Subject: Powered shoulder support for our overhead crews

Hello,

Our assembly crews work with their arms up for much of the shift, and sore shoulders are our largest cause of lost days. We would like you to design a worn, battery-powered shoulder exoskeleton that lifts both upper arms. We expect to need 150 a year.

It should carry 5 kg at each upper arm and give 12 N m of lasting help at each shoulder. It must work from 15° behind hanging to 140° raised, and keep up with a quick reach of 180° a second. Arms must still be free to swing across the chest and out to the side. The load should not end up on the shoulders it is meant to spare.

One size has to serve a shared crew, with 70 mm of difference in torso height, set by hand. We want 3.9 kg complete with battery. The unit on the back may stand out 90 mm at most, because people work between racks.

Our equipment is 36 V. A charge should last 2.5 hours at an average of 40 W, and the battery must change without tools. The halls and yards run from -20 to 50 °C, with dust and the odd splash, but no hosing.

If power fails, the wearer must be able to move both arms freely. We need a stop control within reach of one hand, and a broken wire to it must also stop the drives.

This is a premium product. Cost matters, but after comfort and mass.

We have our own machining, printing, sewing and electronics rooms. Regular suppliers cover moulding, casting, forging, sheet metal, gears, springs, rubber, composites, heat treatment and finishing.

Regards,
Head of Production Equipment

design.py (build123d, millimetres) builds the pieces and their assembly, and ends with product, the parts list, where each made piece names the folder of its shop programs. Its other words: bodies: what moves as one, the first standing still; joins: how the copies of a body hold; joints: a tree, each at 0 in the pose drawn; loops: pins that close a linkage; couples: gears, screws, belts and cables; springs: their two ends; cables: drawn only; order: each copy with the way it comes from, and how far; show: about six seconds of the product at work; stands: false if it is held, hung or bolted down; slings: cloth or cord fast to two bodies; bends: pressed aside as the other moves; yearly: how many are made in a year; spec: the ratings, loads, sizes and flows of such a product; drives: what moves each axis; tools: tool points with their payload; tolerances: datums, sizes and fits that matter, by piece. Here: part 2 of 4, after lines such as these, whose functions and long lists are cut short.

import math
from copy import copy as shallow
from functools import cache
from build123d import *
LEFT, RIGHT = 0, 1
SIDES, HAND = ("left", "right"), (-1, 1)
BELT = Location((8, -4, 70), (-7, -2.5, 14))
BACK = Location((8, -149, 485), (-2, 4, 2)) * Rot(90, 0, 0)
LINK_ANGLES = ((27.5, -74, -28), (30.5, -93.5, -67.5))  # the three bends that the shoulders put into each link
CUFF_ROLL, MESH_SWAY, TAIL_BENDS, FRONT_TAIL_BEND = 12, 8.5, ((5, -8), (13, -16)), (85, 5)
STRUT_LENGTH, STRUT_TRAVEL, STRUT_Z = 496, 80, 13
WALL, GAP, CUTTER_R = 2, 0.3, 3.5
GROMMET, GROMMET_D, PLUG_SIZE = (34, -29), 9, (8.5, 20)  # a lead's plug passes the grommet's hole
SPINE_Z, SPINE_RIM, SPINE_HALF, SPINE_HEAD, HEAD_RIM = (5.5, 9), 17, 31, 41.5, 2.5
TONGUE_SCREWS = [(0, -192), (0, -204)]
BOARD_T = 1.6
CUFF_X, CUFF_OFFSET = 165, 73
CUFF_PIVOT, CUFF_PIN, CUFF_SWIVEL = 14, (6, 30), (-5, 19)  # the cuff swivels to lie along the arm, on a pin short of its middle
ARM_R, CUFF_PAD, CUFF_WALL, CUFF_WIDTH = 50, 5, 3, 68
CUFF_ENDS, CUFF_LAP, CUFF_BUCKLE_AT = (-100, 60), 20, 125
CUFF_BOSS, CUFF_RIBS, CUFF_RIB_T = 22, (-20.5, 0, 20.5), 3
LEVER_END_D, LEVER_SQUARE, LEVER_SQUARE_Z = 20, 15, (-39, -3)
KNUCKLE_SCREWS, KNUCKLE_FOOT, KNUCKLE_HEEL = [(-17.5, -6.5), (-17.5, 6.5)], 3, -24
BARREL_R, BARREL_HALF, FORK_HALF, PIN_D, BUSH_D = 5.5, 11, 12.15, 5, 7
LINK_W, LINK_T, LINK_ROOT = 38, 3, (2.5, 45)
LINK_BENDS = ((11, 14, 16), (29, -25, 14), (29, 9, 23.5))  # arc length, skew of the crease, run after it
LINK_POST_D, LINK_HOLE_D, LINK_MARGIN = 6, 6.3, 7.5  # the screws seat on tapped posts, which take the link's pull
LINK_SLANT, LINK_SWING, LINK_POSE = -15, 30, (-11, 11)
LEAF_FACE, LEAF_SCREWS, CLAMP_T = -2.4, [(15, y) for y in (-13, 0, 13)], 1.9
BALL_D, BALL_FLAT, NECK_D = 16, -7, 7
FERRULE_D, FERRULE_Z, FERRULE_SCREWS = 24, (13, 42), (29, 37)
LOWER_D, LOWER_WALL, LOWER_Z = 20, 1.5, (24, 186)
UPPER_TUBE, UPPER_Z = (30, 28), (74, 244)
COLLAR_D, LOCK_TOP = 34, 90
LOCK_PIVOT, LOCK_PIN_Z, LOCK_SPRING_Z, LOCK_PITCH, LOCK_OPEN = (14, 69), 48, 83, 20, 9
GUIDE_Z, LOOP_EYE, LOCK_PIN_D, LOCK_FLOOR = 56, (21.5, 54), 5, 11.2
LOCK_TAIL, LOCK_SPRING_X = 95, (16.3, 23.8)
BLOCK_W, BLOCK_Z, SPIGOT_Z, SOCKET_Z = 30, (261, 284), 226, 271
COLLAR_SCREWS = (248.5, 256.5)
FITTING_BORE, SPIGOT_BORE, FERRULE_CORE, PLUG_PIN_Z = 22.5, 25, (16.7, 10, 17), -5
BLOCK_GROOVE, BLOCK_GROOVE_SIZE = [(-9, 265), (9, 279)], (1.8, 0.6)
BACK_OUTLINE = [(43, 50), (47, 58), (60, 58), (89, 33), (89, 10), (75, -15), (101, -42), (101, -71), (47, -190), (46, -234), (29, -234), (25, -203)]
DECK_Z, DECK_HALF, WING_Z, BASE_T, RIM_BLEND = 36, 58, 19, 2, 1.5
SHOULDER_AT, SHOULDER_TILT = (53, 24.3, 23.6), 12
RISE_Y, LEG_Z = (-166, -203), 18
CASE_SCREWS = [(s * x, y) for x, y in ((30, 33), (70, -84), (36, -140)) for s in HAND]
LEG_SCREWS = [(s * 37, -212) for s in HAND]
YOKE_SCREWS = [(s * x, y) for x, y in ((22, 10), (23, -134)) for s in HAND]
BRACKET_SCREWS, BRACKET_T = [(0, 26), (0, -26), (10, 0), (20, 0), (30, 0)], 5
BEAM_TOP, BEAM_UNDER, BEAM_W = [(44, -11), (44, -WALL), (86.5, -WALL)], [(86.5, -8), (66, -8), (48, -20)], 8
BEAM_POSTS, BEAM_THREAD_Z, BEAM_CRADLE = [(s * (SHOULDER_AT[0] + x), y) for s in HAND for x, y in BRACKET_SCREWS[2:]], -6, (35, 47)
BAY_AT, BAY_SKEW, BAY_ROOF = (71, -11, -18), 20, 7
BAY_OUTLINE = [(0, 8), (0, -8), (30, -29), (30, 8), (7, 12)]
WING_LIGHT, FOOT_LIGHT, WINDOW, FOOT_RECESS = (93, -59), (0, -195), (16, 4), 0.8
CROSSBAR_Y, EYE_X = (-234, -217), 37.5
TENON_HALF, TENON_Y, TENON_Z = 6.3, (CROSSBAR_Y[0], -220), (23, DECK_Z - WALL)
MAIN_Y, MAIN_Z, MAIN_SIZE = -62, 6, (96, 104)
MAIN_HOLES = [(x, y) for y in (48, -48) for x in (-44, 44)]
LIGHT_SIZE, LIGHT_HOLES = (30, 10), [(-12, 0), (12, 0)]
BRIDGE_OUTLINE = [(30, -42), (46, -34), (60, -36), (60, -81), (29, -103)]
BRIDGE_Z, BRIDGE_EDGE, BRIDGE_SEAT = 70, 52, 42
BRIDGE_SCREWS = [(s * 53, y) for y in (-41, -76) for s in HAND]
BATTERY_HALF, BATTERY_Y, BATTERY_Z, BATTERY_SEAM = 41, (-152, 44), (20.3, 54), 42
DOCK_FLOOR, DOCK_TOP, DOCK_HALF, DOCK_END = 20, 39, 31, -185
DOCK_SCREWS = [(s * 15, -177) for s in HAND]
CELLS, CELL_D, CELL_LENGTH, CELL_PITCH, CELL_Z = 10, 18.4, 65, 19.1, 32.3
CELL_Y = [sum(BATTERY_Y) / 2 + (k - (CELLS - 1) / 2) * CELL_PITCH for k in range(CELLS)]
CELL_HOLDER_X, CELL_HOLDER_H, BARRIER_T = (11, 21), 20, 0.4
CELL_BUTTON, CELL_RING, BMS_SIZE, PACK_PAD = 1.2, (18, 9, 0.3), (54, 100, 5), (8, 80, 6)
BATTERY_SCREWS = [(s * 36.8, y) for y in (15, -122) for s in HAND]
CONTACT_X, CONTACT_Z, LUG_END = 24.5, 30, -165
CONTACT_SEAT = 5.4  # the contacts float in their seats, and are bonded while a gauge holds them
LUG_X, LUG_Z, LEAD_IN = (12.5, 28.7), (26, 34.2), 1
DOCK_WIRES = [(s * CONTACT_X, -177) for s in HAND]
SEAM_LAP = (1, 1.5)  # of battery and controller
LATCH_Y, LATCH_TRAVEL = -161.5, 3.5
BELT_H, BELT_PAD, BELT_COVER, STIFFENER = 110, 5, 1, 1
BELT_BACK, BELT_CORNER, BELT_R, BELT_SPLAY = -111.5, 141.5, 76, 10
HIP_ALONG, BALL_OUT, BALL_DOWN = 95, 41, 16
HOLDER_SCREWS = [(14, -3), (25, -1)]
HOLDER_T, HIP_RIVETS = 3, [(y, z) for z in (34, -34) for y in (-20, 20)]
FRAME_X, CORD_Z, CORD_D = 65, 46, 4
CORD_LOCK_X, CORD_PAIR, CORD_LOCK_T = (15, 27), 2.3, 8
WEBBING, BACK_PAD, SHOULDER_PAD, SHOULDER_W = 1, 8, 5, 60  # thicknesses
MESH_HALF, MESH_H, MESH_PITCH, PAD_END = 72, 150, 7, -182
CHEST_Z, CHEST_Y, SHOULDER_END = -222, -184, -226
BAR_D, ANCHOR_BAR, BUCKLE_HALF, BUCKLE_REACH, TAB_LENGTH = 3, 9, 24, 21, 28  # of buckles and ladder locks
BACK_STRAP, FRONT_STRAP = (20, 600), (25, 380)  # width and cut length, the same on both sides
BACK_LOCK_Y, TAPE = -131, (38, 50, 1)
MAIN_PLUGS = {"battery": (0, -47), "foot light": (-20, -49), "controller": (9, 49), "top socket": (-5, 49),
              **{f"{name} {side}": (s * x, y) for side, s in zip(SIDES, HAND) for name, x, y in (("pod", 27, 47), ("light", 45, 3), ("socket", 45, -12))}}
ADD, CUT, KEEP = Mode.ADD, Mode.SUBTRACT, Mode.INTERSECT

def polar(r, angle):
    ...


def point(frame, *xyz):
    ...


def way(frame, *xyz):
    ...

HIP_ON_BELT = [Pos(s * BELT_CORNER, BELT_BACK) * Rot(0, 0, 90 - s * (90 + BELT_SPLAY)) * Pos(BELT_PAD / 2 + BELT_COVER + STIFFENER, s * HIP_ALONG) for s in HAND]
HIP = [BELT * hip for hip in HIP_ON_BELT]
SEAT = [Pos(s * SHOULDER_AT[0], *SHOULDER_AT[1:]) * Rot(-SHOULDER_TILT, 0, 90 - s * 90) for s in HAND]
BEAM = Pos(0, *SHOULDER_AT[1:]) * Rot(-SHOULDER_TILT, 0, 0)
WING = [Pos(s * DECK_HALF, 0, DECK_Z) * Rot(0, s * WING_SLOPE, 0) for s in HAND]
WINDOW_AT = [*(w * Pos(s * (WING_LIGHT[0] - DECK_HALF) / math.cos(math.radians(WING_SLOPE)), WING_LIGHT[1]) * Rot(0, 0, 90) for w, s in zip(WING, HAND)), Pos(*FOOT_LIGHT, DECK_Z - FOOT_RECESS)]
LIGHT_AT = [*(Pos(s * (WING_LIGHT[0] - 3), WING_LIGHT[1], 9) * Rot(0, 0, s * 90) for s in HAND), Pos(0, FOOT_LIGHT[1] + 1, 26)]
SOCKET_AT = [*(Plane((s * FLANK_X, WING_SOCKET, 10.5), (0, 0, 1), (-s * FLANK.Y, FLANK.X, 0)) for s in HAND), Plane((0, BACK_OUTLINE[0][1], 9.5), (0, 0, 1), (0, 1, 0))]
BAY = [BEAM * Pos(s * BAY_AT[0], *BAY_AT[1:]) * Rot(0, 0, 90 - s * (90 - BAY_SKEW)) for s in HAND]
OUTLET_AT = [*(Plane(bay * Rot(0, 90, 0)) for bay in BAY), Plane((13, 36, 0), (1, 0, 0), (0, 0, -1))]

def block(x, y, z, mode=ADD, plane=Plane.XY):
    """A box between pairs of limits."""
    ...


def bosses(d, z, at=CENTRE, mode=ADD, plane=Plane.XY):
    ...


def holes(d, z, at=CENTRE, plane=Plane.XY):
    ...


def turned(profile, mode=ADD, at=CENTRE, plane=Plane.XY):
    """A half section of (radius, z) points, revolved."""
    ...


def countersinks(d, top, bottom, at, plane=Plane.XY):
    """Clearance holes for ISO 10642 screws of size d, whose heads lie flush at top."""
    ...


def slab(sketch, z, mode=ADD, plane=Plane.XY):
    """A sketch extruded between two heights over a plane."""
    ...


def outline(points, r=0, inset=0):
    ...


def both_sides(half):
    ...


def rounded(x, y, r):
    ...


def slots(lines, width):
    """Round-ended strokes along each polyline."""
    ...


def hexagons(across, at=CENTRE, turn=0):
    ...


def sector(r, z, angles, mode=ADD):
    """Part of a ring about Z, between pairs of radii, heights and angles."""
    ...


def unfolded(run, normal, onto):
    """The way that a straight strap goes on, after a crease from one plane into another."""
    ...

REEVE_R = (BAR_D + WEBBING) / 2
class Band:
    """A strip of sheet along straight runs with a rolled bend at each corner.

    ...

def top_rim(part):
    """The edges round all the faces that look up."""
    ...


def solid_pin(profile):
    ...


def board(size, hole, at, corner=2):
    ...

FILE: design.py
def make_cuff_shell():
    """Z is the arm's axis, the lever lies on +X, and the arm rests on -Y."""
    inner, boss, half = ARM_R + CUFF_PAD, (-CUFF_BOSS, CUFF_BOSS), LEVER_SQUARE / 2 + 3.5
    # The fork's floor stops the lever at both ends of the swivel; one pin hole serves the left arm and one the right
    flat, cheek, (back, out) = LEVER_SQUARE / 2, CUFF_PIN[1] / 2, (math.radians(abs(end)) for end in CUFF_SWIVEL)
    depth = flat * math.cos(back) + (CUFF_PIVOT + LEVER_SQUARE_Z[1]) * math.sin(back)
    ramp = [(CUFF_OFFSET - d, CUFF_PIVOT + (d * math.cos(out) - flat) / math.sin(out)) for d in (depth, 12)]
    fork = [*ramp, (2 * CUFF_OFFSET, ramp[1][1])]
    with BuildSketch() as rib:
        with BuildLine():
            ThreePointArc((CUFF_OFFSET + 4, -half), polar(inner + 13, -50), polar(inner + 2, CUFF_ENDS[0] + CUFF_LAP - 6))
            Polyline(polar(inner + 2, CUFF_ENDS[0] + CUFF_LAP - 6), (0, 0), (CUFF_OFFSET + 4, -half))
        make_face()
    with BuildPart() as p:
        sector((inner, inner + CUFF_WALL), (-CUFF_WIDTH / 2, CUFF_WIDTH / 2), CUFF_ENDS)
        fillet([e for e in p.edges() if abs(e.length - CUFF_WALL) < 0.01], 14)
        slab(outline([(44, -33), (CUFF_OFFSET - 2, -cheek), (CUFF_OFFSET + 9, -cheek), (CUFF_OFFSET + 9, cheek), (CUFF_OFFSET - 2, cheek), (44, 33)], 4), boss)
        for z in CUFF_RIBS:
            slab(rib.sketch, (z - CUFF_RIB_T / 2, z + CUFF_RIB_T / 2))
        holes(2 * inner, boss)
        slab(outline([*fork, *((x, -z) for x, z in reversed(fork))]), (-flat - 0.2, flat + 0.2), CUT, Plane.XZ)
        holes(CUFF_PIN[0] + 0.2, (-2 * cheek, 2 * cheek), [(CUFF_OFFSET, s * CUFF_PIVOT) for s in HAND], Plane.XZ)
        # honeycomb, whose cells beside the pin are shallow
        slab(hexagons(4.6, [(x, s * y) for x, y in ((59.6, 14.5), (56.6, 19.9)) for s in HAND]), boss, CUT)
        for end in ((-CUFF_BOSS, 2.5 - CUFF_BOSS), (CUFF_BOSS - 2.5, CUFF_BOSS)):
            slab(hexagons(4.6, [(x, s * y) for x, y in ((65.5, 12.8), (71.6, 11.3)) for s in HAND]), end, CUT)
        sector((inner - 1, inner + CUFF_WALL + 1), (-15, 15), (32, 37), CUT)  # slot in the upper wing
        # a recess and stitch holes for each strap
        for end, s in zip(CUFF_ENDS, HAND):
            sector((inner - 1, inner + WEBBING), (-19.5, 19.5), sorted((end + s, end - s * CUFF_LAP)), CUT)
            holes(2, (ARM_R, CUFF_OFFSET), [(0, z) for z in range(-15, 16, 6)], Plane.YZ.rotated((0, 0, end - s * CUFF_LAP / 2)))
    return p.part


CUFF_PAD_HOOP = (ARM_R, ARM_R + CUFF_PAD), (-CUFF_WIDTH / 2 - 8, CUFF_WIDTH / 2 + 8), (-195, 155)
CUFF_STRAP_R = ARM_R + CUFF_PAD + WEBBING / 2
CUFF_BUCKLE = Rot(0, 0, CUFF_BUCKLE_AT) * Plane((CUFF_STRAP_R + REEVE_R, 0, 0), (0, 1, 0), (1, 0, 0)).location


def make_cuff_pad():
    with BuildPart() as p:
        sector(*CUFF_PAD_HOOP)
    return p.part


def cuff_band(start, tail):
    """From its stitches in the shell, over the pad and round the buckle's bar."""
    sense, rise = math.copysign(1, CUFF_BUCKLE_AT - start), 2 * math.degrees(math.atan2(BUCKLE_HALF, CUFF_STRAP_R + REEVE_R))
    band = Band(38, WEBBING, [point(Rot(0, 0, start), CUFF_STRAP_R, y) for y in (-1.5 * sense, 0)], polar(1, start))
    return band.roll(CUFF_STRAP_R, rise - abs(CUFF_BUCKLE_AT - start), BUCKLE_HALF).reeve(tail, 180 - rise)


# Both straps draw through the buckle, for arms of 280 to 400 round
CUFF_BAND = cuff_band(CUFF_ENDS[0] + CUFF_LAP - 2 + 360, 9).roll(6, 50, 22)
DRAW_BAND = cuff_band(CUFF_ENDS[1] - CUFF_LAP + 2, 9).roll(10, 48, 38).roll(30, 40, 18)
PULL_TAB = Band(20, WEBBING, [point(DRAW_BAND.on(-2, x, -WEBBING), 0, 0) for x in (8, 38)], DRAW_BAND.flats[-2].z_dir).roll(30 + WEBBING, 40, 34)


def make_cuff_strap():
    return CUFF_BAND.part()


def make_cuff_draw_strap():
    return DRAW_BAND.part()


def make_pull_tab():
    return PULL_TAB.part()


# Knuckle, link and bracket

def make_knuckle():
    half = LINK_W / 2
    with BuildSketch() as side:
        Polygon((KNUCKLE_HEEL, -KNUCKLE_FOOT), (0, -KNUCKLE_FOOT), (BARREL_R, 3), (BARREL_R, STRUT_Z), (-BARREL_R, STRUT_Z), (-BARREL_R, 0), (KNUCKLE_HEEL, 0), align=None)
        with Locations((0, STRUT_Z)):
            Circle(BARREL_R)
        fillet(side.vertices().sort_by_distance((-BARREL_R, 0, 0))[0], 3.5)
    with BuildPart() as p:
        slab(side.sketch, (-half, half), plane=Plane.XZ)
        block((-10, 10), (-FORK_HALF, FORK_HALF), (STRUT_Z - 8.5, 20), CUT)
        holes(PIN_D, (-half, half), [(0, STRUT_Z)], Plane.XZ)
        holes(4.3, (-KNUCKLE_FOOT, 0), KNUCKLE_SCREWS)
    return p.part


def make_hinge_leaf():
    with BuildSketch() as side:
        Circle(BARREL_R)
        Polygon((0, -BARREL_R), (21, -BARREL_R), (21, LEAF_FACE), (BARREL_R, LEAF_FACE), (BARREL_R, 0), (0, 0), align=None)
    with BuildPart() as p:
        slab(side.sketch, (-LINK_W / 2, LINK_W / 2), plane=Plane.XZ)
        for y in ((BARREL_HALF, 30), (-30, -BARREL_HALF)):
            slab(rounded((-15, 9.5), y, 3.5), (-10, 10), CUT)
        holes(BUSH_D, (-BARREL_HALF, BARREL_HALF), plane=Plane.XZ)
        bosses(LINK_POST_D, (LEAF_FACE, LEAF_FACE + LINK_T), LEAF_SCREWS)
        holes(3, (-BARREL_R, LEAF_FACE + LINK_T), LEAF_SCREWS)
    return p.part


def make_link_clamp():
    with BuildPart() as p:
        slab(rounded((9.5, 20.5), (-LINK_W / 2, LINK_W / 2), 3), (0, CLAMP_T))
        holes(3.4, (0, CLAMP_T), LEAF_SCREWS)
    return p.part


PIN_R, CLIP_Z = PIN_D / 2 - 0.02, -LINK_W / 2 - 0.9
HINGE_PIN_PROFILE = [(PIN_R - 0.4, -22), (PIN_R, -21.6), (PIN_R, LINK_W / 2), (4, LINK_W / 2), (4, LINK_W / 2 + 1.5)]


def make_hinge_pin():
    with BuildPart() as p:
        turned([(0, -22), *HINGE_PIN_PROFILE, (0, LINK_W / 2 + 1.5)])
        turned([(2, CLIP_Z - 0.1), (3, CLIP_Z - 0.1), (3, CLIP_Z + 0.8), (2, CLIP_Z + 0.8)], CUT)  # DIN 6799 size 4
    return p.part


@cache
def link_band(side):
    """Both links are one flat strip, drawn as the shoulders bend it. It is a tether: slack while the cuff places the pod, taut when the drive pushes the pod forward."""
    band = Band(LINK_W, LINK_T, [(x, 0, LINK_T / 2) for x in LINK_ROOT], (0, 0, 1))
    for (arc, skew, run), angle in zip(LINK_BENDS, LINK_ANGLES[side]):
        band.roll(arc / math.radians(abs(angle)), angle, run, HAND[side] * skew)
    return band.run_on(0, HAND[side] * LINK_SLANT)


def link_holes(side):
    """The centres of the screw holes, by run."""
    tip = link_band(side).end * Pos(-LINK_MARGIN, 0) * Rot(0, 0, HAND[side] * LINK_SLANT)
    return {0: [Vector(p) for p in BRACKET_SCREWS[2:]], len(LINK_BENDS): [point(tip, 0, y) for x, y in LEAF_SCREWS]}


def pierced(band, d, places):
    with BuildPart() as p:
        add(band.part())
        for run, centres in places.items():
            flat = band.flats[run]
            holes(d, (-band.thick, band.thick), [tuple(flat.to_local_coords(centre))[:2] for centre in centres], flat)
    return p.part


def curved_link(side):
    return pierced(link_band(side), LINK_HOLE_D, link_holes(side))


def make_left_link():
    return curved_link(LEFT)


def make_right_link():
    return curved_link(RIGHT)


BRACKET_BARS = [Pos(15.3, s * 13.4) * Rot(0, 0, s * 49) for s in HAND]


def make_link_bracket():
    with BuildSketch() as plan:
        Polygon(*BRACKET_SCREWS[:2], BRACKET_SCREWS[4], align=None)
        offset(amount=9.5)
        add(outline([(-16, -23), (2, -12), (2, 12), (-16, 23)], 4), mode=CUT)
        fillet(plan.vertices().filter_by_position(Axis.X, -10, -9).filter_by_position(Axis.Y, -22, 22), 5)
    with BuildPart() as p:
        slab(plan.sketch, (0, BRACKET_T))
        chamfer(p.edges().group_by(Axis.Z)[-1], 1)
        slab(slots([[point(bar, 0, y) for y in (-11, 11)] for bar in BRACKET_BARS], 3), (0, BRACKET_T), CUT)  # for 20 mm webbing
        for bar in BRACKET_BARS:
            slab(rounded((-1.5, 20), (-11.5, 11.5), 1.8), (0, 1.3), CUT, Plane(bar))
        countersinks(3, BRACKET_T, 0, BRACKET_SCREWS)
    return p.part


# Strut

def make_strut_fitting():
    half, spigot = BLOCK_W / 2, UPPER_TUBE[1] / 2 - 0.05
    face = STRUT_Z - SPINE_Z[1]
    with BuildPart() as p:
        block((-half, half), (-half, half), BLOCK_Z)
        chamfer(p.edges().filter_by(Axis.Z), 1.5)
        block((-13, 13), (face - 6, face), (BLOCK_Z[1], BLOCK_Z[1] + 26))  # tongue
        turned([(0, SPIGOT_Z), (spigot - 0.5, SPIGOT_Z), (spigot, SPIGOT_Z + 0.5), (spigot, BLOCK_Z[0]), (0, BLOCK_Z[0])])
        holes(FITTING_BORE, (SPIGOT_Z, BLOCK_Z[1] - 4))
        holes(SPIGOT_BORE, (SPIGOT_Z, UPPER_Z[1] - 2))
        holes(5, (BLOCK_Z[1] - 4, BLOCK_Z[1]), [(0, -8)])
        holes(4, (-face, 6 - face), [(x, STRUT_LENGTH + y) for x, y in TONGUE_SCREWS], Plane.XZ)
        for s in HAND:
            slab(slots([BLOCK_GROOVE], BLOCK_GROOVE_SIZE[0]), sorted((s * half, s * (half - BLOCK_GROOVE_SIZE[1]))), CUT, Plane.YZ)
        holes(8, (0, half), [(0, SOCKET_Z)], Plane.XZ)  # M8 x 1 socket
        holes(2.5, (0, half), [(0, z) for z in COLLAR_SCREWS], Plane.XZ)
    return p.part


def make_top_collar():
    r, top = COLLAR_D / 2, BLOCK_Z[0]
    with BuildPart() as p:
        bosses(COLLAR_D, (UPPER_Z[1] - 4, top))
        for z in (247, 254):
            turned([(r - 0.7, z), (r, z), (r, z + 2), (r - 0.7, z + 2)], CUT)
        block((-5.5, 5.5), (-r - 1, -10), (UPPER_Z[1] - 1, top))
        block((-13, 13), (10, r + 0.5), (UPPER_Z[1] - 4, top))
        slab(rounded((-24, 24), (-16.5, 16.5), 2), (251, 256.5))  # strap bars
        for x in ((17.5, 20), (-20, -17.5)):
            block(x, (-14.5, 14.5), (250, top), CUT)
        holes(UPPER_TUBE[1] + 0.2, (UPPER_Z[1], top))
        holes(UPPER_TUBE[0] + 0.2, (UPPER_Z[1] - 4, UPPER_Z[1]))
        countersinks(2.5, r + 1, 10, [(0, z) for z in COLLAR_SCREWS], Plane.XZ)
    return p.part


def make_lock_collar():
    """The rocker lies on +X."""
    r, low = COLLAR_D / 2, FERRULE_Z[1]
    with BuildPart() as p:
        turned([(0, low), (13.5, low), (15, low + 3), (15, 64), (r, 70), (r, LOCK_TOP), (0, LOCK_TOP)])
        slab(outline([(8, low + 2), (19, low + 2), (22, 60), (24.5, 76), (24.5, LOCK_TAIL), (19, LOCK_TAIL), (15, LOCK_TOP - 2), (8, LOCK_TOP - 2)], 2),
             (-9, 9), plane=Plane.XZ)  # the cheeks guard the rocker's tail
        slab(outline([(LOCK_FLOOR, low), (30, low), (30, LOCK_TAIL), (15, LOCK_TAIL), (15, LOCK_TOP), (r, LOCK_TOP), (r, 72.6), (LOCK_FLOOR, 72.6)]), (-5.3, 5.3), CUT, Plane.XZ)
        bosses(8, (-15.5, -10), [(0, GUIDE_Z)], plane=Plane.YZ)
        turned([(0, low), (LOWER_D / 2 + 0.15, low), (LOWER_D / 2 + 0.15, UPPER_Z[0]), (UPPER_TUBE[0] / 2 + 0.1, UPPER_Z[0]), (UPPER_TUBE[0] / 2 + 0.1, LOCK_TOP), (0, LOCK_TOP)], CUT)
        holes(3.1, (-16, 16), [LOCK_PIVOT], Plane.XZ)
        holes(LOCK_PIN_D + 2, (0, 12), [(0, LOCK_PIN_Z)], Plane.YZ)
        holes(6.6, (LOCK_SPRING_X[0], r), [(0, LOCK_SPRING_Z)], Plane.YZ)
        holes(4, (-16, -11.2), [(0, GUIDE_Z)], Plane.YZ)
        holes(3.2, (-16, 0), [(0, GUIDE_Z)], Plane.YZ)
        slab(slots([[(0, 52), (0, 60)]], 3), (-r, r), CUT, Plane.XZ)  # windows onto the setting
        slab(rounded((-4.5, 4.5), (UPPER_Z[0] + 2, LOCK_TOP - 3), 1), (-r, r), CUT, Plane.XZ)
    return p.part


def make_lock_lever():
    x, z = LOCK_PIVOT
    with BuildPart() as p:
        slab(outline([(LOCK_FLOOR, 43), (24.5, 43), (25.2, 78), (25.2, 86), (26, LOCK_TAIL), (21.1, LOCK_TAIL), (20.4, LOCK_TOP), (19.6, 71.6), (x, 71.6), (x, 60), (LOCK_FLOOR, 54)]), (-5, 5), plane=Plane.XZ)
        bosses(5.2, (-5, 5), [LOCK_PIVOT], plane=Plane.XZ)
        holes(3.2, (-5, 5), [LOCK_PIVOT], Plane.XZ)
        holes(2.8, (-5, 5), [LOOP_EYE], Plane.XZ)
        holes(LOCK_PIN_D + 0.1, (LOCK_FLOOR, 20), [(0, LOCK_PIN_Z)], Plane.YZ)
        holes(6.6, (19, LOCK_SPRING_X[1]), [(0, LOCK_SPRING_Z)], Plane.YZ)
    return p.part


LOCK_NECK_D, LOCK_NECK = 4, (8.2, LOCK_FLOOR)
LOCK_PIN_PROFILE = [(LOCK_PIN_D / 2 - 0.4, 7.4), (LOCK_PIN_D / 2, 7.8), (LOCK_PIN_D / 2, 20)]


def make_lock_pin():
    """Under load its head hooks behind the tube's wall, so that neither a pull nor a knock frees the strut."""
    with BuildPart() as p:
        add(solid_pin(LOCK_PIN_PROFILE))
        sector((LOCK_NECK_D / 2, LOCK_PIN_D), LOCK_NECK, (0, 360), CUT)
    return p.part


LOCK_HOLES = [LOCK_PIN_Z + z for z in range(0, STRUT_TRAVEL + 1, LOCK_PITCH)]
CROSS_HOLES = [*FERRULE_SCREWS, LOWER_Z[1] + PLUG_PIN_Z]
GUIDE_SLOT, GUIDE_SLOT_W = (GUIDE_Z + 0.15, GUIDE_Z + STRUT_TRAVEL - 0.15), 3.3


def make_lower_tube():
    with BuildPart() as p:
        bosses(LOWER_D, LOWER_Z)
        holes(LOWER_D - 2 * LOWER_WALL, LOWER_Z)
        holes(LOCK_PIN_D + 1, (0, LOWER_D), [(0, z) for z in LOCK_HOLES], Plane.YZ)
        slab(slots([[(0, z) for z in GUIDE_SLOT]], GUIDE_SLOT_W), (-LOWER_D, 0), CUT, Plane.YZ)
        holes(3.1, (-LOWER_D, LOWER_D), [(0, z) for z in CROSS_HOLES], Plane.XZ)
    return p.part


GUIDE_PLUG_PROFILE = [(8, -10), (8.54, -9), (8.54, 0), (13.9, 0), (13.9, 8)]


def make_guide_plug():
    with BuildPart() as p:
        turned([(6, -10), *GUIDE_PLUG_PROFILE, (6, 8)])
        holes(2.95, (-LOWER_D, LOWER_D), [(0, PLUG_PIN_Z)], Plane.XZ)
    return p.part


def make_ferrule_core():
    with BuildPart() as p:
        add(make_ring(*FERRULE_CORE))  # the ferrule screws' nut inside the tube
        holes(2.5, (0, LOWER_D), [(0, z - LOWER_Z[0]) for z in FERRULE_SCREWS], Plane.XZ)
    return p.part


FERRULE_PROFILE = [(8, FERRULE_Z[0]), (FERRULE_D / 2, FERRULE_Z[0] + 3), (FERRULE_D / 2, FERRULE_Z[1])]
FERRULE_GROOVES = (17.5, 21.5)


def make_foot_ferrule():
    r, bore = FERRULE_D / 2, LOWER_D / 2 + 0.05
    with BuildPart() as p:
        turned([(3, FERRULE_Z[0]), *FERRULE_PROFILE, (bore + 0.4, FERRULE_Z[1]), (bore, FERRULE_Z[1] - 0.4), (bore, LOWER_Z[0]), (3, LOWER_Z[0])])
        for z in FERRULE_GROOVES:
            turned([(r - 1, z), (r, z), (r, z + 2), (r - 1, z + 2)], CUT)
        countersinks(2.5, r, 9, [(0, z) for z in FERRULE_SCREWS], Plane.XZ)
    return p.part


STUD_COLLAR, STUD_RELIEF, RELIEF_D, COVE_R, SPANNER = (10, FERRULE_Z[0]), (FERRULE_Z[0], 15), 4.6, 1.5, 10
STUD_SHANK = [(2.3, 23), (3, 22.3), (3, STUD_COLLAR[1]), (6, STUD_COLLAR[1]), (6, STUD_COLLAR[0])]


def make_ball_stud():
    with BuildSketch(Plane.XZ) as half:
        Circle(BALL_D / 2)
        Polygon((0, 0), (NECK_D / 2, 0), (NECK_D / 2, STUD_COLLAR[0]), *STUD_SHANK[::-1], (0, STUD_SHANK[0][1]), align=None)
        add(rounded((0, BALL_D), (BALL_FLAT, 2 * BALL_D), 0), mode=KEEP)
        add(rounded((RELIEF_D / 2, 4), STUD_RELIEF, 0), mode=CUT)
        fillet(half.vertices().filter_by_position(Axis.X, NECK_D / 2 - 0.1, NECK_D / 2 + 0.1), COVE_R)
    with BuildPart() as p:
        revolve(half.sketch, Axis.Z)
        for s in HAND:
            block((s * SPANNER / 2, s * SPANNER), (-6, 6), STUD_COLLAR, CUT)
    return p.part


@cache
def socket_arm():
    """The arm that reaches from the hip plate round the ball. X is outward, with the ball's centre at Z = 0."""
    with BuildPart() as p:
        slab(slots([[(0, 0), (BALL_OUT, 0)]], 30), (-22, 10))
        slab(outline([(3, -22), (30, -16), (BALL_OUT + 9, -14), (BALL_OUT + 16, -7), (BALL_OUT + 16, 6), (28, 6), (3, 10)]), (-20, 20), KEEP, Plane.XZ)
        with Locations((BALL_OUT, 0)):
            Sphere(BALL_D / 2 + 0.12, mode=CUT, rotation=(0, 0, 45))
        turned([(0, 0), (4, 2.6), (11, 7), (0, 7)], CUT, [(BALL_OUT, 0)])
        slab(outline([(8, -18), (28, -13.5), (28, -7), (8, -8)], 1.5), (-11, 11), CUT, Plane.XZ)  # cored from the parting face
    return p.part


def make_right_foot_holder():
    screws = [(x, z - BALL_DOWN) for x, z in HOLDER_SCREWS]
    with BuildPart() as p:
        add(Pos(0, 0, -BALL_DOWN) * socket_arm())
        block((0, 70), (-20, 0), (-50, 10), CUT)
        slab(outline(both_sides([(8, 38), (20, 53), (31, 53), (31, 36), (27, 20), (27, -24), (31, -38), (31, -53), (20, -53), (8, -44)]), 3), (0, HOLDER_T), plane=Plane.YZ)
        slab(outline([(2, -9), (11, -9), (11, -6), (3, 37), (2, 37)]), (-14, 0), plane=Plane.XZ)  # rib behind the strut
        for z in (-CORD_Z, CORD_Z):
            slab(rounded((0, 8), (z - 4.5, z + 4.5), 1.5), (20, 30), plane=Plane.XZ)
        holes(CORD_D + 0.6, (10, 35), [(4, -CORD_Z), (4, CORD_Z)], Plane.XZ)
        holes(4, (-9, 0), screws, Plane.XZ)
        holes(3.2, (0, HOLDER_T), HIP_RIVETS, Plane.YZ)
    return p.part


def make_right_socket_cap():
    screws = [(x, z - BALL_DOWN) for x, z in HOLDER_SCREWS]
    with BuildPart() as p:
        add(Pos(0, 0, -BALL_DOWN) * socket_arm())
        block((HOLDER_T + 2.1, 70), (-20, 0), (-50, 10), KEEP)  # passes over the rivets' heads
        holes(3.4, (0, 20), screws, Plane.XZ)
        holes(6.2, (11, 20), screws, Plane.XZ)
    return p.part


def mirrored(part, plane):
    with BuildPart() as p:
        add(part)
        mirror(about=plane, mode=Mode.REPLACE)
    return p.part


def make_left_foot_holder():
    return mirrored(make_right_foot_holder(), Plane.XZ)


def make_left_socket_cap():
    return mirrored(make_right_socket_cap(), Plane.XZ)


# Back unit

def underside(lift):
    """All that lies behind the base, whose legs stand off from the wearer."""
    return outline([(70, lift), (RISE_Y[0], lift), (RISE_Y[1], LEG_Z + lift), (-260, LEG_Z + lift), (-260, 60), (70, 60)])


@cache
def back_hull(inset):
    """The faceted body of the cover: a flat deck with sloping wings, flanks and shoulders."""
    with BuildPart() as p:
        slab(outline(both_sides(BACK_OUTLINE), 4, inset), (-1, DECK_Z - inset))
        for facet in (*WING, SEAT[RIGHT]):
            split(bisect_by=Plane(facet).offset(-inset), keep=Keep.BOTTOM)
        if not inset:
            fillet(top_rim(p.part), RIM_BLEND)
        for s in HAND:
            block((-s * 20, s * 90), (-inset, 170), (-inset, 60), CUT, Plane(Pos(s * 48, -190, DECK_Z) * Rot(0, 0, -s * 17) * Rot(0, s * 48, 0)))
    return p.part


def dock_pocket(grow):
    half, end = BATTERY_HALF + 0.4, BATTERY_Y[0]
    return outline(both_sides([(half + grow, 70), (half + grow, end - grow), (DOCK_HALF + GAP + grow, end - grow), (DOCK_HALF + GAP + grow, DOCK_END + 6 - grow),
                               (DOCK_HALF - 6 + grow, DOCK_END - GAP - grow), (16 - grow / 2, DOCK_END - GAP - grow), (7 - grow / 2, DOCK_END + 7 - GAP - grow)]))


def lead_bays(grow):
    """The pod leads' plugs lie sunk in these, clear of the taut links. They are open to the wearer's side for the fingers."""
    with BuildPart() as p:
        slab(outline(BAY_OUTLINE, 0, -grow), (-DECK_Z, BAY_ROOF + grow), plane=Plane(BAY[RIGHT]))
        mirror(about=Plane.YZ)
    return p.part


def wing_seams(s):
    panel = [(41, -47), (14, -37), (8, -41), (7, -75), (12, -79), (36, -69)]
    key = [(7.8, -50), (20, -54), (20, -63), (7.3, -67)]
    return slots([[(s * x, y) for x, y in line] for line in (panel, key)], 1)

def make_back_cover():
    dock_seam = [(42, -154), (37, -158), (37, -170), (40, -174), (39, -184), (31, -194), (16, -194), (12, -190)]
    deck_seams = [[(s * x, y) for x, y in line] for s in HAND for line in (
        [(42, -14), (52, -17), (57, -27), (50, -34)], [(47, -91), (55, -96), (55, -142), (49, -151)], [(42, -132), (49, -137), (49, -158), (40, -178)])]
    with BuildPart() as room:
        add(back_hull(WALL))
        slab(dock_pocket(WALL), (DOCK_FLOOR - WALL, DECK_Z), CUT)
        holes(7, (BASE_T, DECK_Z), CASE_SCREWS)
        holes(7, (LEG_Z, DECK_Z), LEG_SCREWS)
        holes(9, (DECK_Z - 8, DECK_Z), BRIDGE_SCREWS)
        for seat in SEAT:
            holes(9, (-8, 0), BRACKET_SCREWS[:2], Plane(seat))
    with BuildPart() as p:
        add(back_hull(0))
        add(room.part, mode=CUT)
        slab(underside(BASE_T), (-110, 110), KEEP, Plane.YZ)
        slab(dock_pocket(0), (DOCK_FLOOR, DECK_Z), CUT)
        for seat in SEAT:
            bosses(12, (-1, LINK_T), BRACKET_SCREWS[:2], plane=Plane(seat))
            holes(4, (-5, LINK_T), BRACKET_SCREWS[:2], Plane(seat))
        holes(LINK_POST_D + 2 * GAP, (-WALL, 0), BEAM_POSTS, Plane(BEAM))
        for wing, s in zip(WING, HAND):
            slab(wing_seams(s), (-0.7, 1), CUT, Plane(wing))
        slab(slots([both_sides(dock_seam), *deck_seams], 0.8), (DECK_Z - 0.6, DECK_Z + 1), CUT)
        slab(slots(deck_seams[::3], 0.8), (-0.6, 1), CUT, Plane(BEAM * Pos(0, -SHOULDER_AT[1])))  # on up the shoulders' slope
        slab(outline(both_sides([(10, FOOT_LIGHT[1] + 3), (15, FOOT_LIGHT[1] - 9)])), (DECK_Z - FOOT_RECESS, DECK_Z), CUT)
        for window in WINDOW_AT:
            block((-WINDOW[0] / 2 - 0.1, WINDOW[0] / 2 + 0.1), (-WINDOW[1] / 2 - 0.1, WINDOW[1] / 2 + 0.1), (-3, 1), CUT, Plane(window))
        for socket in SOCKET_AT:
            holes(8.2, (-3, 1), plane=socket)
        add(lead_bays(WALL + GAP), mode=CUT)
        for x in (-EYE_X, EYE_X):
            block((x - TENON_HALF - 0.15, x + TENON_HALF + 0.15), (TENON_Y[0] - 1, TENON_Y[1]), (TENON_Z[0] - 0.2, TENON_Z[1]), CUT)
        holes(4, (DECK_Z - 6.5, DECK_Z), BRIDGE_SCREWS)
        holes(2.3, (BASE_T, BASE_T + 9), CASE_SCREWS)
        holes(2.3, (LEG_Z, LEG_Z + BASE_T + 9), LEG_SCREWS)
        holes(3.2, (DOCK_FLOOR - WALL, DOCK_FLOOR), DOCK_SCREWS)
        holes(4, (DOCK_FLOOR - WALL, DOCK_FLOOR), DOCK_WIRES)
    return p.part


def make_shoulder_beam():
    """Joins both links under the battery's pocket, and bears on the base. Its posts pass through cover and link to the brackets."""
    with BuildSketch() as side:
        add(outline([*both_sides(BEAM_TOP[::-1]), *both_sides(BEAM_UNDER)[::-1]]))
        fillet([v for v in side.vertices() if v.Y < -WALL and abs(v.X) < BEAM_UNDER[0][0]], 4)
    with BuildPart() as p:
        slab(side.sketch, (-BEAM_W / 2, BEAM_W / 2), plane=Plane.XZ)
        bosses(LINK_POST_D, (-WALL, LINK_T), BEAM_POSTS)
        chamfer(p.edges().group_by(Axis.Z)[-1], 0.3)
        holes(2.5, (BEAM_UNDER[-1][1], LINK_T), BEAM_POSTS)
        holes(3, (BEAM_THREAD_Z, LINK_T), BEAM_POSTS)
    return p.part


def make_back_base():
    posts, plan = [(x, MAIN_Y + y) for x, y in MAIN_HOLES], outline(both_sides(BACK_OUTLINE), 4)
    with BuildPart() as p:
        slab(plan, (0, DECK_Z))
        slab(underside(BASE_T), (-110, 110), CUT, Plane.YZ)
        add(lead_bays(WALL))
        add(lead_bays(0), mode=CUT)
        slab(plan, (0, DECK_Z), KEEP)
        for outlet in OUTLET_AT[:2]:
            holes(8.2, (-WALL, 0), plane=outlet)
        bosses(6, (0, MAIN_Z), posts)
        holes(1.7, (0, MAIN_Z), posts)
        for light in LIGHT_AT:
            bosses(5.5, (-light.position.Z, 0), LIGHT_HOLES, plane=Plane(light))
            holes(1.7, (-6, 0), LIGHT_HOLES, Plane(light))
        for s in HAND:  # cradles for the shoulder beam
            span, foot = [s * x for x in BEAM_CRADLE], BEAM_UNDER[-1][1]
            block(span, (-BEAM_W / 2 - 2.5, BEAM_W / 2 + 2.5), (foot - 5, foot + 4), plane=Plane(BEAM))
            block(span, (-BEAM_W / 2 - GAP, BEAM_W / 2 + GAP), (foot, 0), CUT, Plane(BEAM))
        slab(underside(0), (-110, 110), KEEP, Plane.YZ)
        holes(3.2, (0, DECK_Z), CASE_SCREWS + LEG_SCREWS)
        bosses(7, (0, 9), YOKE_SCREWS)
        holes(2.3, (0, 9), YOKE_SCREWS)
        holes(GROMMET_D, (-BASE_T, 0), plane=OUTLET_AT[2])
    return p.part


def make_strap_eye():
    with BuildPart() as p:
        slab(rounded((-253, TENON_Y[0]), (LEG_Z, 32), 2), (-7.5, 7.5), plane=Plane.YZ)
        block((-8, 8), (-250, -238), (23, 26), CUT)
        block((-TENON_HALF, TENON_HALF), TENON_Y, TENON_Z)
    return p.part


def make_crossbar():
    low, high = CROSSBAR_Y
    middle = (low + high) / 2
    with BuildPart() as p:
        slab(outline(both_sides([(26.7, high), (28.9, low)])), (LEG_Z + 4, 32))
        slab(hexagons(11, [(x, middle) for x in (-19, 0, 19)]), (LEG_Z + 6, 32), CUT)
        for x in (-9.5, 9.5):
            for s in HAND:
                slab(outline([(x - 2, middle + s), (x + 2, middle + s), (x + 4.8, middle + s * 6), (x - 4.8, middle + s * 6)]), (LEG_Z, 32), CUT)
    return p.part


def make_light_window():
    with BuildPart() as p:
        block((-WINDOW[0] / 2, WINDOW[0] / 2), (-WINDOW[1] / 2, WINDOW[1] / 2), (0, WALL))
    return p.part


def make_main_board():
    pods = [(MAIN_PLUGS[f"pod {side}"][0] + s * 2.15, MAIN_PLUGS[f"pod {side}"][1] + 0.35) for side in SIDES for s in HAND]
    with BuildPart() as p:
        add(board(MAIN_SIZE, 2.7, MAIN_HOLES))
        holes(3, (0, BOARD_T), [*pods, (0, MAIN_PLUGS["battery"][1] - 0.35)])  # pegs of the Micro-Fit 3.0 sockets
    return p.part


def make_light_board():
    return board(LIGHT_SIZE, 2.5, LIGHT_HOLES, 1)


def battery_section(grow):
    """The battery seen from its end."""
    half, top = BATTERY_HALF + grow, BATTERY_Z[1] + grow
    return outline(both_sides([(half, 0), (half, 44 + 0.4 * grow), (32.5 + 0.4 * grow, top)]))


def bridge_body(inset):
    with BuildPart() as p:
        slab(outline(both_sides(BRIDGE_OUTLINE), 6 - inset, inset), (DECK_Z - inset, BRIDGE_Z))
        slab(outline(both_sides([(62, 20), (62, BRIDGE_EDGE - 1.2 * inset), (29, BRIDGE_Z - inset)]), 8), (0, 120), KEEP, Plane.XZ)
        if not inset:
            fillet(top_rim(p.part), RIM_BLEND)
    return p.part


def make_battery_bridge():
    with BuildPart() as room:
        add(bridge_body(WALL))
        holes(10, (DECK_Z - WALL, BRIDGE_Z), BRIDGE_SCREWS)
    with BuildPart() as p:
        add(bridge_body(0))
        add(room.part, mode=CUT)
        slab(battery_section(0.4), (0, 120), CUT, Plane.XZ)
        holes(3.4, (DECK_Z, BRIDGE_Z), BRIDGE_SCREWS)
        holes(6, (BRIDGE_SEAT, BRIDGE_Z), BRIDGE_SCREWS)
        turned([(0, BRIDGE_Z - 1), (2.4, BRIDGE_Z - 1), (3.2, BRIDGE_Z), (0, BRIDGE_Z)], CUT, both_sides([(19, -50), (16, -91)]))
        slab(outline([(-42, BRIDGE_Z), (-42, BRIDGE_Z - 1.1), (-52, BRIDGE_Z - 0.5), (-52, BRIDGE_Z)]), (-11, 11), CUT, Plane.YZ)
        for s in HAND:
            slab(rounded(sorted((s * 23, s * 30)), (-82, -59), 1.5), (BRIDGE_Z - 1, BRIDGE_Z), CUT)
            slab(slots([[(s * 24.5, -79), (s * 24.5, -62)]], 1.6), (BRIDGE_Z - 4, BRIDGE_Z), CUT)
    return p.part


def make_dock_block():
    top = BATTERY_Y[0] - GAP
    contacts = [(s * CONTACT_X, CONTACT_Z) for s in HAND]
    with BuildPart() as p:
        slab(outline(both_sides([(DOCK_HALF, top), (DOCK_HALF, DOCK_END + 6.2), (DOCK_HALF - 6.2, DOCK_END), (16.2, DOCK_END), (7.2, DOCK_END + 7)])), (DOCK_FLOOR, DOCK_TOP))
        chamfer(p.edges().group_by(Axis.Z)[-1], 1)
        slab(slots([[(3.5 * k, -150), (3.5 * k, -190)] for k in range(-8, 9)], 1), (DOCK_TOP - 0.7, DOCK_TOP), CUT)
        # rooms for the battery's lugs, the latch and the contacts
        near, far, roof = LUG_X[0] - GAP, LUG_X[1] + GAP, LUG_Z[1] + GAP
        for s in HAND:
            block((s * near, s * far), (LUG_END - GAP, top), (DOCK_FLOOR, roof), CUT)
            mouth = rounded(sorted((s * (near - LEAD_IN), s * (far + LEAD_IN))), (0, roof + LEAD_IN), 0)
            extrude(Plane.XZ.offset(-top) * mouth, LEAD_IN, taper=45, mode=CUT)
        block((-20, 20), (LATCH_Y - 9.3, top), (DOCK_FLOOR, 25.7), CUT)
        block((-11.3, 11.3), (LATCH_Y - 5.8, LATCH_Y + 5.8), (DOCK_FLOOR, DOCK_TOP), CUT)
        holes(CONTACT_SEAT, (-LUG_END, 174), contacts, Plane.XZ)
        slab(slots([[(x, y + 3), (x, y - 3)] for x, y in DOCK_WIRES], 5), (DOCK_FLOOR, 33), CUT)
        holes(6.6, (DOCK_FLOOR, DOCK_FLOOR + 1.3), DOCK_WIRES)
        # drain from the lowest room
        block((-2.5, 2.5), (DOCK_END, LATCH_Y - 9), (DOCK_FLOOR, DOCK_FLOOR + 2.5), CUT)
        block((-2.5, 2.5), (DOCK_END, DOCK_END + 9), (DOCK_FLOOR, DOCK_TOP), CUT)
        holes(2.3, (DOCK_FLOOR, DOCK_FLOOR + 9), DOCK_SCREWS)
    return p.part


def make_battery_latch():
    low = DOCK_FLOOR + LATCH_TRAVEL
    with BuildPart() as p:
        block((-11, 11), (LATCH_Y - 5.5, LATCH_Y + 5.5), (low, DOCK_TOP + 1.5))
        chamfer(p.edges().group_by(Axis.Z)[-1], 1.4)
        # foot and hooks
        block((-19.7, 19.7), (LATCH_Y - 9, LATCH_Y + 6.5), (low, 25.7))
        for s in HAND:
            slab(outline([(-152.8, low), (-152.8, 24.6), (-159.5, 28), (-160.8, 28), (-160.8, low)]), sorted((s * 13, s * 19)), plane=Plane.YZ)
        holes(7.6, (low, 34), [(0, LATCH_Y)])
    return p.part


def battery_plan(inset):
    return rounded((inset - BATTERY_HALF, BATTERY_HALF - inset), (BATTERY_Y[0] + inset, BATTERY_Y[1] - inset), 5 - inset)


def make_battery_tray():
    low, floor, rib = BATTERY_Z[0], BATTERY_Z[0] + WALL, CELL_HOLDER_X[0] - 0.2
    with BuildPart() as p:
        slab(battery_plan(0), (low, BATTERY_SEAM))
        for s in HAND:
            block((s * LUG_X[0], s * LUG_X[1]), (LUG_END, BATTERY_Y[0] + 1), LUG_Z)
        chamfer(p.edges().group_by(Axis.Y)[0], 0.8)
        slab(battery_plan(WALL), (floor, BATTERY_SEAM), CUT)
        slab(battery_plan(SEAM_LAP[0] + 0.1) - battery_plan(WALL), (BATTERY_SEAM, BATTERY_SEAM + SEAM_LAP[1]))  # lip, bedded in a sealant that stays soft
        for s in HAND:
            slab(rounded(sorted((s * 39.5, s * 49)), (14, 36), 1.5), (34, BATTERY_SEAM))  # finger grips, each with a ridge
            slab(outline([(17, BATTERY_SEAM), (20, BATTERY_SEAM + 2), (30, BATTERY_SEAM + 2), (33, BATTERY_SEAM)]), sorted((s * 42, s * 46)), plane=Plane.YZ)
            # ribs between the cell holders, and each lug's catch and contact
            block((s * (rib - WALL), s * rib), (BATTERY_Y[0] + 1, BATTERY_Y[1] - 1), (floor, CELL_Z - 5))
            block((s * 12, s * 19.5), (-161.3, -154), (26, 28.4), CUT)
            holes(CONTACT_SEAT, (-BATTERY_Y[0] + 3, -LUG_END), [(s * CONTACT_X, CONTACT_Z)], Plane.XZ)
            block((s * 22.5, s * 26.5), (BATTERY_Y[0] - 3, BATTERY_Y[0] + WALL), (28, 33), CUT)
            block((s * 22.5, s * 26.5), (BATTERY_Y[0] + 1, BATTERY_Y[0] + WALL), (28, BATTERY_SEAM), CUT)
        holes(CELL_D + 2 * GAP, (-rib - 1, rib + 1), [(y, CELL_Z) for y in CELL_Y], Plane.YZ)
        bosses(7, (floor, BATTERY_SEAM), BATTERY_SCREWS)
        holes(2.4, (low, BATTERY_SEAM), BATTERY_SCREWS)
        holes(4.8, (low, BATTERY_SEAM - 2), BATTERY_SCREWS)
    return p.part


def make_cell_holder():
    """Two of these keep the cans apart, and off the case and the protection board."""
    across, between = (0, CELL_HOLDER_X[1] - CELL_HOLDER_X[0]), [(s * 7.3, y + CELL_PITCH / 2) for y in CELL_Y[:-1] for s in HAND]
    with BuildPart() as p:
        slab(rounded((-CELL_HOLDER_H / 2, CELL_HOLDER_H / 2), (BATTERY_Y[0] + WALL + 0.15, BATTERY_Y[1] - WALL - 0.15), 8), across)
        holes(CELL_D + 0.2, across, [(0, y) for y in CELL_Y])  # for the thickest 18650 cell
        holes(3.6, across, between)
    return p.part


def make_cell_barrier():
    """Film between the cans and the protection board with its leads."""
    with BuildPart() as p:
        slab(rounded((1 - CELL_LENGTH / 2, CELL_LENGTH / 2 - 1), (CELL_Y[0] - 3, CELL_Y[-1] + 3), 3), (0, BARRIER_T))
    return p.part


def make_pack_pad():
    """Foam over each cell holder, which the lid squeezes by 28%."""
    return make_brick(*PACK_PAD)


def battery_crown(inset):
    (y0, y1), top = BATTERY_Y, BATTERY_Z[1] - inset
    with BuildPart() as p:
        slab(battery_plan(inset), (BATTERY_SEAM - inset, top))
        slab(battery_section(-inset), (-y1, -y0), KEEP, Plane.XZ)
        slab(outline([(y0, 30), (y0, 46 - 1.1 * inset), (y0 + 18, top), (y1 - 19, top), (y1, 46 - 1.1 * inset), (y1, 30)]), (-50, 50), KEEP, Plane.YZ)
    return p.part


def make_battery_lid():
    top = BATTERY_Z[1]
    grille = [[(0, -44), (0, -29)], *([(s * x, y) for x, y in line] for s in HAND for line in (
        [(0, -29), (5, -23)], [(0, -24), (2.5, -21)], [(3, -44), (3, -31), (7, -26)], [(6, -44), (6, -33), (9, -29)], [(9, -44), (9, -34)]))]
    with BuildPart() as room:
        add(battery_crown(WALL))
        holes(7, (BATTERY_SEAM - WALL, top), BATTERY_SCREWS)
    with BuildPart() as p:
        add(battery_crown(0))
        slab(outline(both_sides([(12, BATTERY_Y[0] + 4), (14, BATTERY_Y[0])])), (BATTERY_SEAM, 47.5))  # thumb lip
        add(room.part, mode=CUT)
        slab(battery_plan(SEAM_LAP[0] - 0.1) - battery_plan(WALL + 0.1), (BATTERY_SEAM, BATTERY_SEAM + SEAM_LAP[1] + 0.2), CUT)
        holes(1.7, (BATTERY_SEAM, BATTERY_SEAM + 5), BATTERY_SCREWS)
        holes(16.2, (top - WALL, top))  # 16 mm push button
        slab(slots(grille, 1.2), (top - 0.8, top), CUT)
        slab(slots([[(-6, 21), (6, 21)]], 2.5), (top - 0.6, top), CUT)
        slab(slots([[(s * 26, 33), (s * 26, 37)] for s in HAND], 1.6), (47, top), CUT)
    return p.part


# Belt

def belt_band(out, thick, height=BELT_H):
    """A layer of the belt, out from the middle of its pad."""
    half = []
    heading, (x, y) = 0, (0, BELT_BACK)
    for length, turn in ((BELT_CORNER, 90 - BELT_SPLAY), (207, 88), (128, 0)):
        x, y = x + polar(length, heading)[0], y + polar(length, heading)[1]
        dx, dy = polar(out / math.cos(math.radians(turn / 2)), heading + turn / 2 - 90)
        half.append((x + dx, y + dy))
        heading += turn
    radii = [70 + out, BELT_R + out]
    return Band(height, thick, both_sides(half[::-1]), (0, 1, 0), radii + radii[::-1], ends=60)


COVER_OUT, STIFFENER_OUT = (BELT_PAD + BELT_COVER) / 2, BELT_PAD / 2 + BELT_COVER + STIFFENER / 2
PAD_BAND, COVER_BAND = belt_band(0, BELT_PAD), belt_band(COVER_OUT, BELT_COVER)
STIFFENER_CORNER = belt_band(STIFFENER_OUT, STIFFENER).flats[2].origin
STIFFENER_BAND = Band(BELT_H - 2, STIFFENER, [(74, STIFFENER_CORNER.Y), STIFFENER_CORNER, STIFFENER_CORNER + Vector(polar(136, 90 - BELT_SPLAY))], (0, -1, 0), [BELT_R + STIFFENER_OUT])
PANEL_R, PANEL_AT = BELT_R + STIFFENER_OUT + STIFFENER / 2, (BELT_CORNER - BELT_R * math.tan(math.radians(45 - BELT_SPLAY / 2)), BELT_BACK + BELT_R)
BELT_PANEL_HOOP = (PANEL_R, PANEL_R + BELT_COVER), (-BELT_H / 2, BELT_H / 2), (-75, -33)  # the cloth panel on each rear corner
BELT_TIP = belt_band(STIFFENER_OUT, WEBBING).flats[0]
WAIST_Y = BELT_TIP.from_local_coords((-4, 0, 0)).Y
# Each waist strap is sewn by its last 25 mm and draws through its half of the buckle, for hips of 850 to 1150 round
WAIST_BAND = Band(50, WEBBING, [*(BELT_TIP.from_local_coords((x, 0, 0)) for x in (52, -4)), (BUCKLE_HALF, WAIST_Y)], (0, 1, 0), [20]).reeve(19).roll(20, 12, 62).roll(76, 35, 5)
WAIST_BUCKLE = BELT * Plane((0, WAIST_Y + REEVE_R, 0), (1, 0, 0), (0, 1, 0)).location
RIVET_AT = [[point(hip, 0, y, z) for y, z in HIP_RIVETS] for hip in HIP_ON_BELT]
COVER_HOLES, STIFFENER_HOLES = {1: RIVET_AT[RIGHT], 3: RIVET_AT[LEFT]}, {1: RIVET_AT[RIGHT]}


def make_belt_pad():
    return PAD_BAND.part()


def make_belt_cover():
    return pierced(COVER_BAND, 3.2, COVER_HOLES)


def make_belt_stiffener():
    return pierced(STIFFENER_BAND, 3.2, STIFFENER_HOLES)


def make_belt_panel():
    with BuildPart() as p:
        sector(*BELT_PANEL_HOOP)
    return p.part


def make_waist_strap():
    return WAIST_BAND.part()


def cord_eyes(x):
    for y in (-CORD_Z, CORD_Z):
        slab(rounded((y - 4.5, y + 4.5), (1, 8.5), 1.5), x, plane=Plane.YZ)
    holes(CORD_D + 0.6, (-100, 100), [(-CORD_Z, 4.7), (CORD_Z, 4.7)], Plane.YZ)


def make_adjuster_frame():
    def tall(half):
        return [*half, *((x, -y) for x, y in reversed(half))]

    with BuildPart() as p:
        slab(outline(tall([(-19, 30), (-24, 44), (-4, 44), (22, 25)]), 3), (1, 6))
        slab(outline(tall([(-11, 33), (0, 33), (14, 21)]), 4), (1, 6), CUT)
        for s in HAND:
            slab(slots([[(-12, s * 21), (-5, s * 23)]], 4), (1, 6))
        block((10, 25), (-19.2, 19.2), (1, 1 + WEBBING), CUT)
        cord_eyes((-22, -6))
    return p.part


def make_adjuster_centre():
    quarter = [(25, 53), (25, 39), (CORD_LOCK_X[0], 31)]
    with BuildPart() as p:
        slab(outline(both_sides([*quarter, *((x, -y) for x, y in reversed(quarter))]), 2), (0, 5))
        for x in ((-25, -15), (15, 25)):
            cord_eyes(x)
        slab(slots([[(s * x, y) for x, y in ((13, -45), (8, -39), (8, 39), (13, 45))] for s in HAND], 7), (0, 9), CUT)
        for s in HAND:  # both ends of each cord leave here, into the cord lock
            block((s * 11.5, s * CORD_LOCK_X[0]), (-9, 9), (0, CORD_LOCK_T))
            slab(slots([[(y, CORD_LOCK_T / 2) for y in (-CORD_PAIR, CORD_PAIR)]], CORD_D + 0.6), sorted((s * 11, s * 16)), CUT, Plane.YZ)
    return p.part


CENTRE_WEBBING = Band(38, WEBBING, [(x, 0, z) for x, z in both_sides([(62, 0.5), (44, 0.5), (38, CORD_LOCK_T + 0.5)])], (0, 0, 1), [3] * 4)
FRAME_WEBBING = Band(38, WEBBING, [(-10, 0, 4.5), (2, 0, 4.5), (9, 0, 1.5), (27, 0, 1.5)], (0, 0, 1), (4, 4))


def make_centre_webbing():
    return CENTRE_WEBBING.part()


def make_frame_webbing():
    return FRAME_WEBBING.part()


# Harness

SEAM_OUT = (BELT_PAD - WEBBING) / 2  # straps are caught between the belt's cover and its pad
BACK_STRAP_X = MESH_HALF - BACK_STRAP[0] / 2
MESH_FOOT, MESH_HEAD = point(BELT, 0, BELT_BACK - SEAM_OUT, BELT_H / 2 + 4), point(BACK, 0, -196, -28)
SPAN = Plane(MESH_FOOT, way(BELT, 1, 0, 0), way(BELT, 1, 0, 0).cross(MESH_HEAD - MESH_FOOT))
MESH = SPAN.location * Rot(0, 0, MESH_SWAY)


def up_the_back(x, height):
    """A strap's way from its seam in the belt to a height on the mesh."""
    foot, head = point(MESH, x, -x * math.tan(math.radians(MESH_SWAY))), point(MESH, x, height)
    return [foot + unfolded(foot - head, SPAN.z_dir, way(BELT, 0, -1, 0)) * 40, foot, head]


MESH_BAND = Band(2 * MESH_HALF, WEBBING, up_the_back(0, MESH_H), way(BELT, 0, 1, 0), [12]).facing_layer(WEBBING)
MESH_HOLES = {1: [point(MESH, MESH_PITCH * (k - 6 - row % 2 / 2), 16 + row * MESH_PITCH * math.sin(math.radians(60))) for row in range(22) for k in range(13 + row % 2)]}


def make_mesh_back():
    return pierced(MESH_BAND, 3.5, MESH_HOLES)


def make_back_yoke():
    """The cloth that ties shoulder covers and back straps to the back unit."""
    with BuildPart() as p:
        slab(outline(both_sides([(76, 20), (72, -16), (96, -44), (96, -72), (78, -112), (44, -112), (31, -128), (31, PAD_END)]), 6), (0, WEBBING))
        holes(8, (0, WEBBING), CASE_SCREWS)
        holes(3.2, (0, WEBBING), YOKE_SCREWS)
    return p.part


def make_back_pad():
    with BuildPart() as p:
        slab(outline(both_sides([(44, 20), (38, -60), (46, -98), (31, -128), (31, PAD_END)]), 6), (0, BACK_PAD))
        holes(8, (0, BACK_PAD), CASE_SCREWS + YOKE_SCREWS)
    return p.part


@cache
def shoulder_band(side):
    s = HAND[side]
    behind = -2 * WEBBING - SHOULDER_PAD / 2
    path = [(72, -64, behind), (95, 34, behind), (92, 44, -170), (92, -40, CHEST_Z), (92, SHOULDER_END, CHEST_Z)]
    return Band(SHOULDER_W, SHOULDER_PAD, [(s * x, y, z) for x, y, z in path], (0, 0, 1), (26, 60, 60), held={1: (s * 0.2, 1, 0), 2: (0, 1, -1), 3: (0, 0, -1)})


def cover_band(side):
    """The cloth over the shoulder pad, which carries the straps' pull."""
    return shoulder_band(side).facing_layer(WEBBING)


ON_COVER = SHOULDER_PAD / 2 + 1.5 * WEBBING


@cache
def lifter_band(side):
    """Looped round the bracket's upper bar, it runs to the top of the shoulder cover."""
    s = HAND[side]
    bar = SEAT[side] * BRACKET_BARS[side] * Pos(0, 0, LINK_T)
    pad = [shoulder_band(side).on(1, along, ON_COVER) * Pos(0, s * 8) for along in (55, 125)]
    over = BRACKET_T + WEBBING / 2 + 0.2
    loop = [point(bar, x, 0, z) for x, z in ((17.5, over - 1.1 * WEBBING), (13.5, over - 1.1 * WEBBING), (10, 0.65), (0, 0.65), (0, over), (25, over))]
    return Band(20, WEBBING, [*loop, *(p.position for p in pad)], way(bar, 0, 0, -1), (*[1.6] * 4, 5, 8), held={6: way(pad[0], 0, 0, 1)})


def tab_band(width):
    """A loop, sewn shut round a ladder lock's second bar."""
    return Band(width, WEBBING, [(-TAB_LENGTH, 0, -REEVE_R), (0, 0, -REEVE_R)], (0, 0, 1)).reeve(TAB_LENGTH - 6)


FRONT_LOCK = [BACK * Pos(s * 96, SHOULDER_END + 22, CHEST_Z - ON_COVER - REEVE_R) * Rot(180, 0, -90 - s * 42) * Pos(-ANCHOR_BAR - TAB_LENGTH, 0) for s in HAND]


@cache
def front_band(side):
    """From the belt, under the arm and through the ladder lock at the shoulder cover's end."""
    lock, hip = FRONT_LOCK[side], HIP[side]
    seam, up = point(hip, -STIFFENER - BELT_COVER - WEBBING / 2, 0, BELT_H / 2 - 8), way(hip, 0, 0, 1)
    down = -up
    for _ in range(3):  # the strap swings about its stitches until it lies straight
        path = [point(lock, 0, 0, -REEVE_R), point(lock, -40, 0, -REEVE_R), seam + down * (32 / down.dot(up))]
        span = Band(FRONT_STRAP[0], WEBBING, path, way(lock, 0, 0, 1), [8]).flats[1]
        facing = way(hip, math.copysign(1, span.z_dir.dot(way(hip, 1, 0, 0))), 0, 0)
        down = unfolded(span.x_dir, span.z_dir, facing)
    band = Band(FRONT_STRAP[0], WEBBING, [path[2] + down * ((path[2] - seam).length + 14), *path[::-1]], facing, (8, 8)).reeve(30)
    crease = band.bends[1]["crease"]  # the tail drapes over it
    skew = math.degrees(math.atan(-crease.dot(way(band.end, 1, 0, 0)) / crease.dot(way(band.end, 0, 1, 0))))
    band.roll(12, FRONT_TAIL_BEND[side], 20, skew)
    return band.run_on(FRONT_STRAP[1] - band.length())


@cache
def back_band(side):
    """From the belt, along the mesh and through the ladder lock; the tail hangs over the belt, and pays out the struts' travel."""
    path = up_the_back(HAND[side] * BACK_STRAP_X, 90)
    knee = Plane(path[2], z_dir=way(MESH, 1, 0, 0)).intersect(Axis(point(BACK, 0, BACK_LOCK_Y - 24, -1.5 * WEBBING - 2 * REEVE_R), way(BACK, 1, 0, 0)))
    bar = knee + unfolded(knee - path[2], way(MESH, 1, 0, 0).cross(knee - path[2]), way(BACK, 0, 0, 1)) * 24
    band = Band(BACK_STRAP[0], WEBBING, [*path, knee, bar], way(BELT, 0, -1, 0), (12, 40, 12))
    band.reeve(27).roll(20, TAIL_BENDS[side][0], 172).roll(20, TAIL_BENDS[side][1], 1)
    return band.run_on(BACK_STRAP[1] - band.length())


BACK_LOCK = [back_band(side).on(3, 24, REEVE_R) for side in (LEFT, RIGHT)]
CHEST_BAND = Band(20, WEBBING, [(x, CHEST_Y, CHEST_Z - ON_COVER) for x in (90, BUCKLE_HALF)], (0, 0, -1)).reeve(70)
CHEST_BUCKLE = BACK * Pos(0, CHEST_Y, CHEST_Z - ON_COVER - REEVE_R) * Rot(180, 0, 0)
SIDE_LENGTH, SIDE_LOCK, SIDE_SLANT = (215, 135), (150, 112), (15, 9)


@cache
def side_band(side):
    """Hangs aslant from the top collar's bar."""
    lean = math.tan(math.radians(SIDE_SLANT[side]))
    return Band(25, WEBBING, [(19.5, 10 * lean, 248), (19.5, 0, 258), (24.5, -5 * lean, 258), (24.5, -(5 + SIDE_LENGTH[side]) * lean, 258 - SIDE_LENGTH[side])], (-1, 0, 0), (1.6, 1.6))
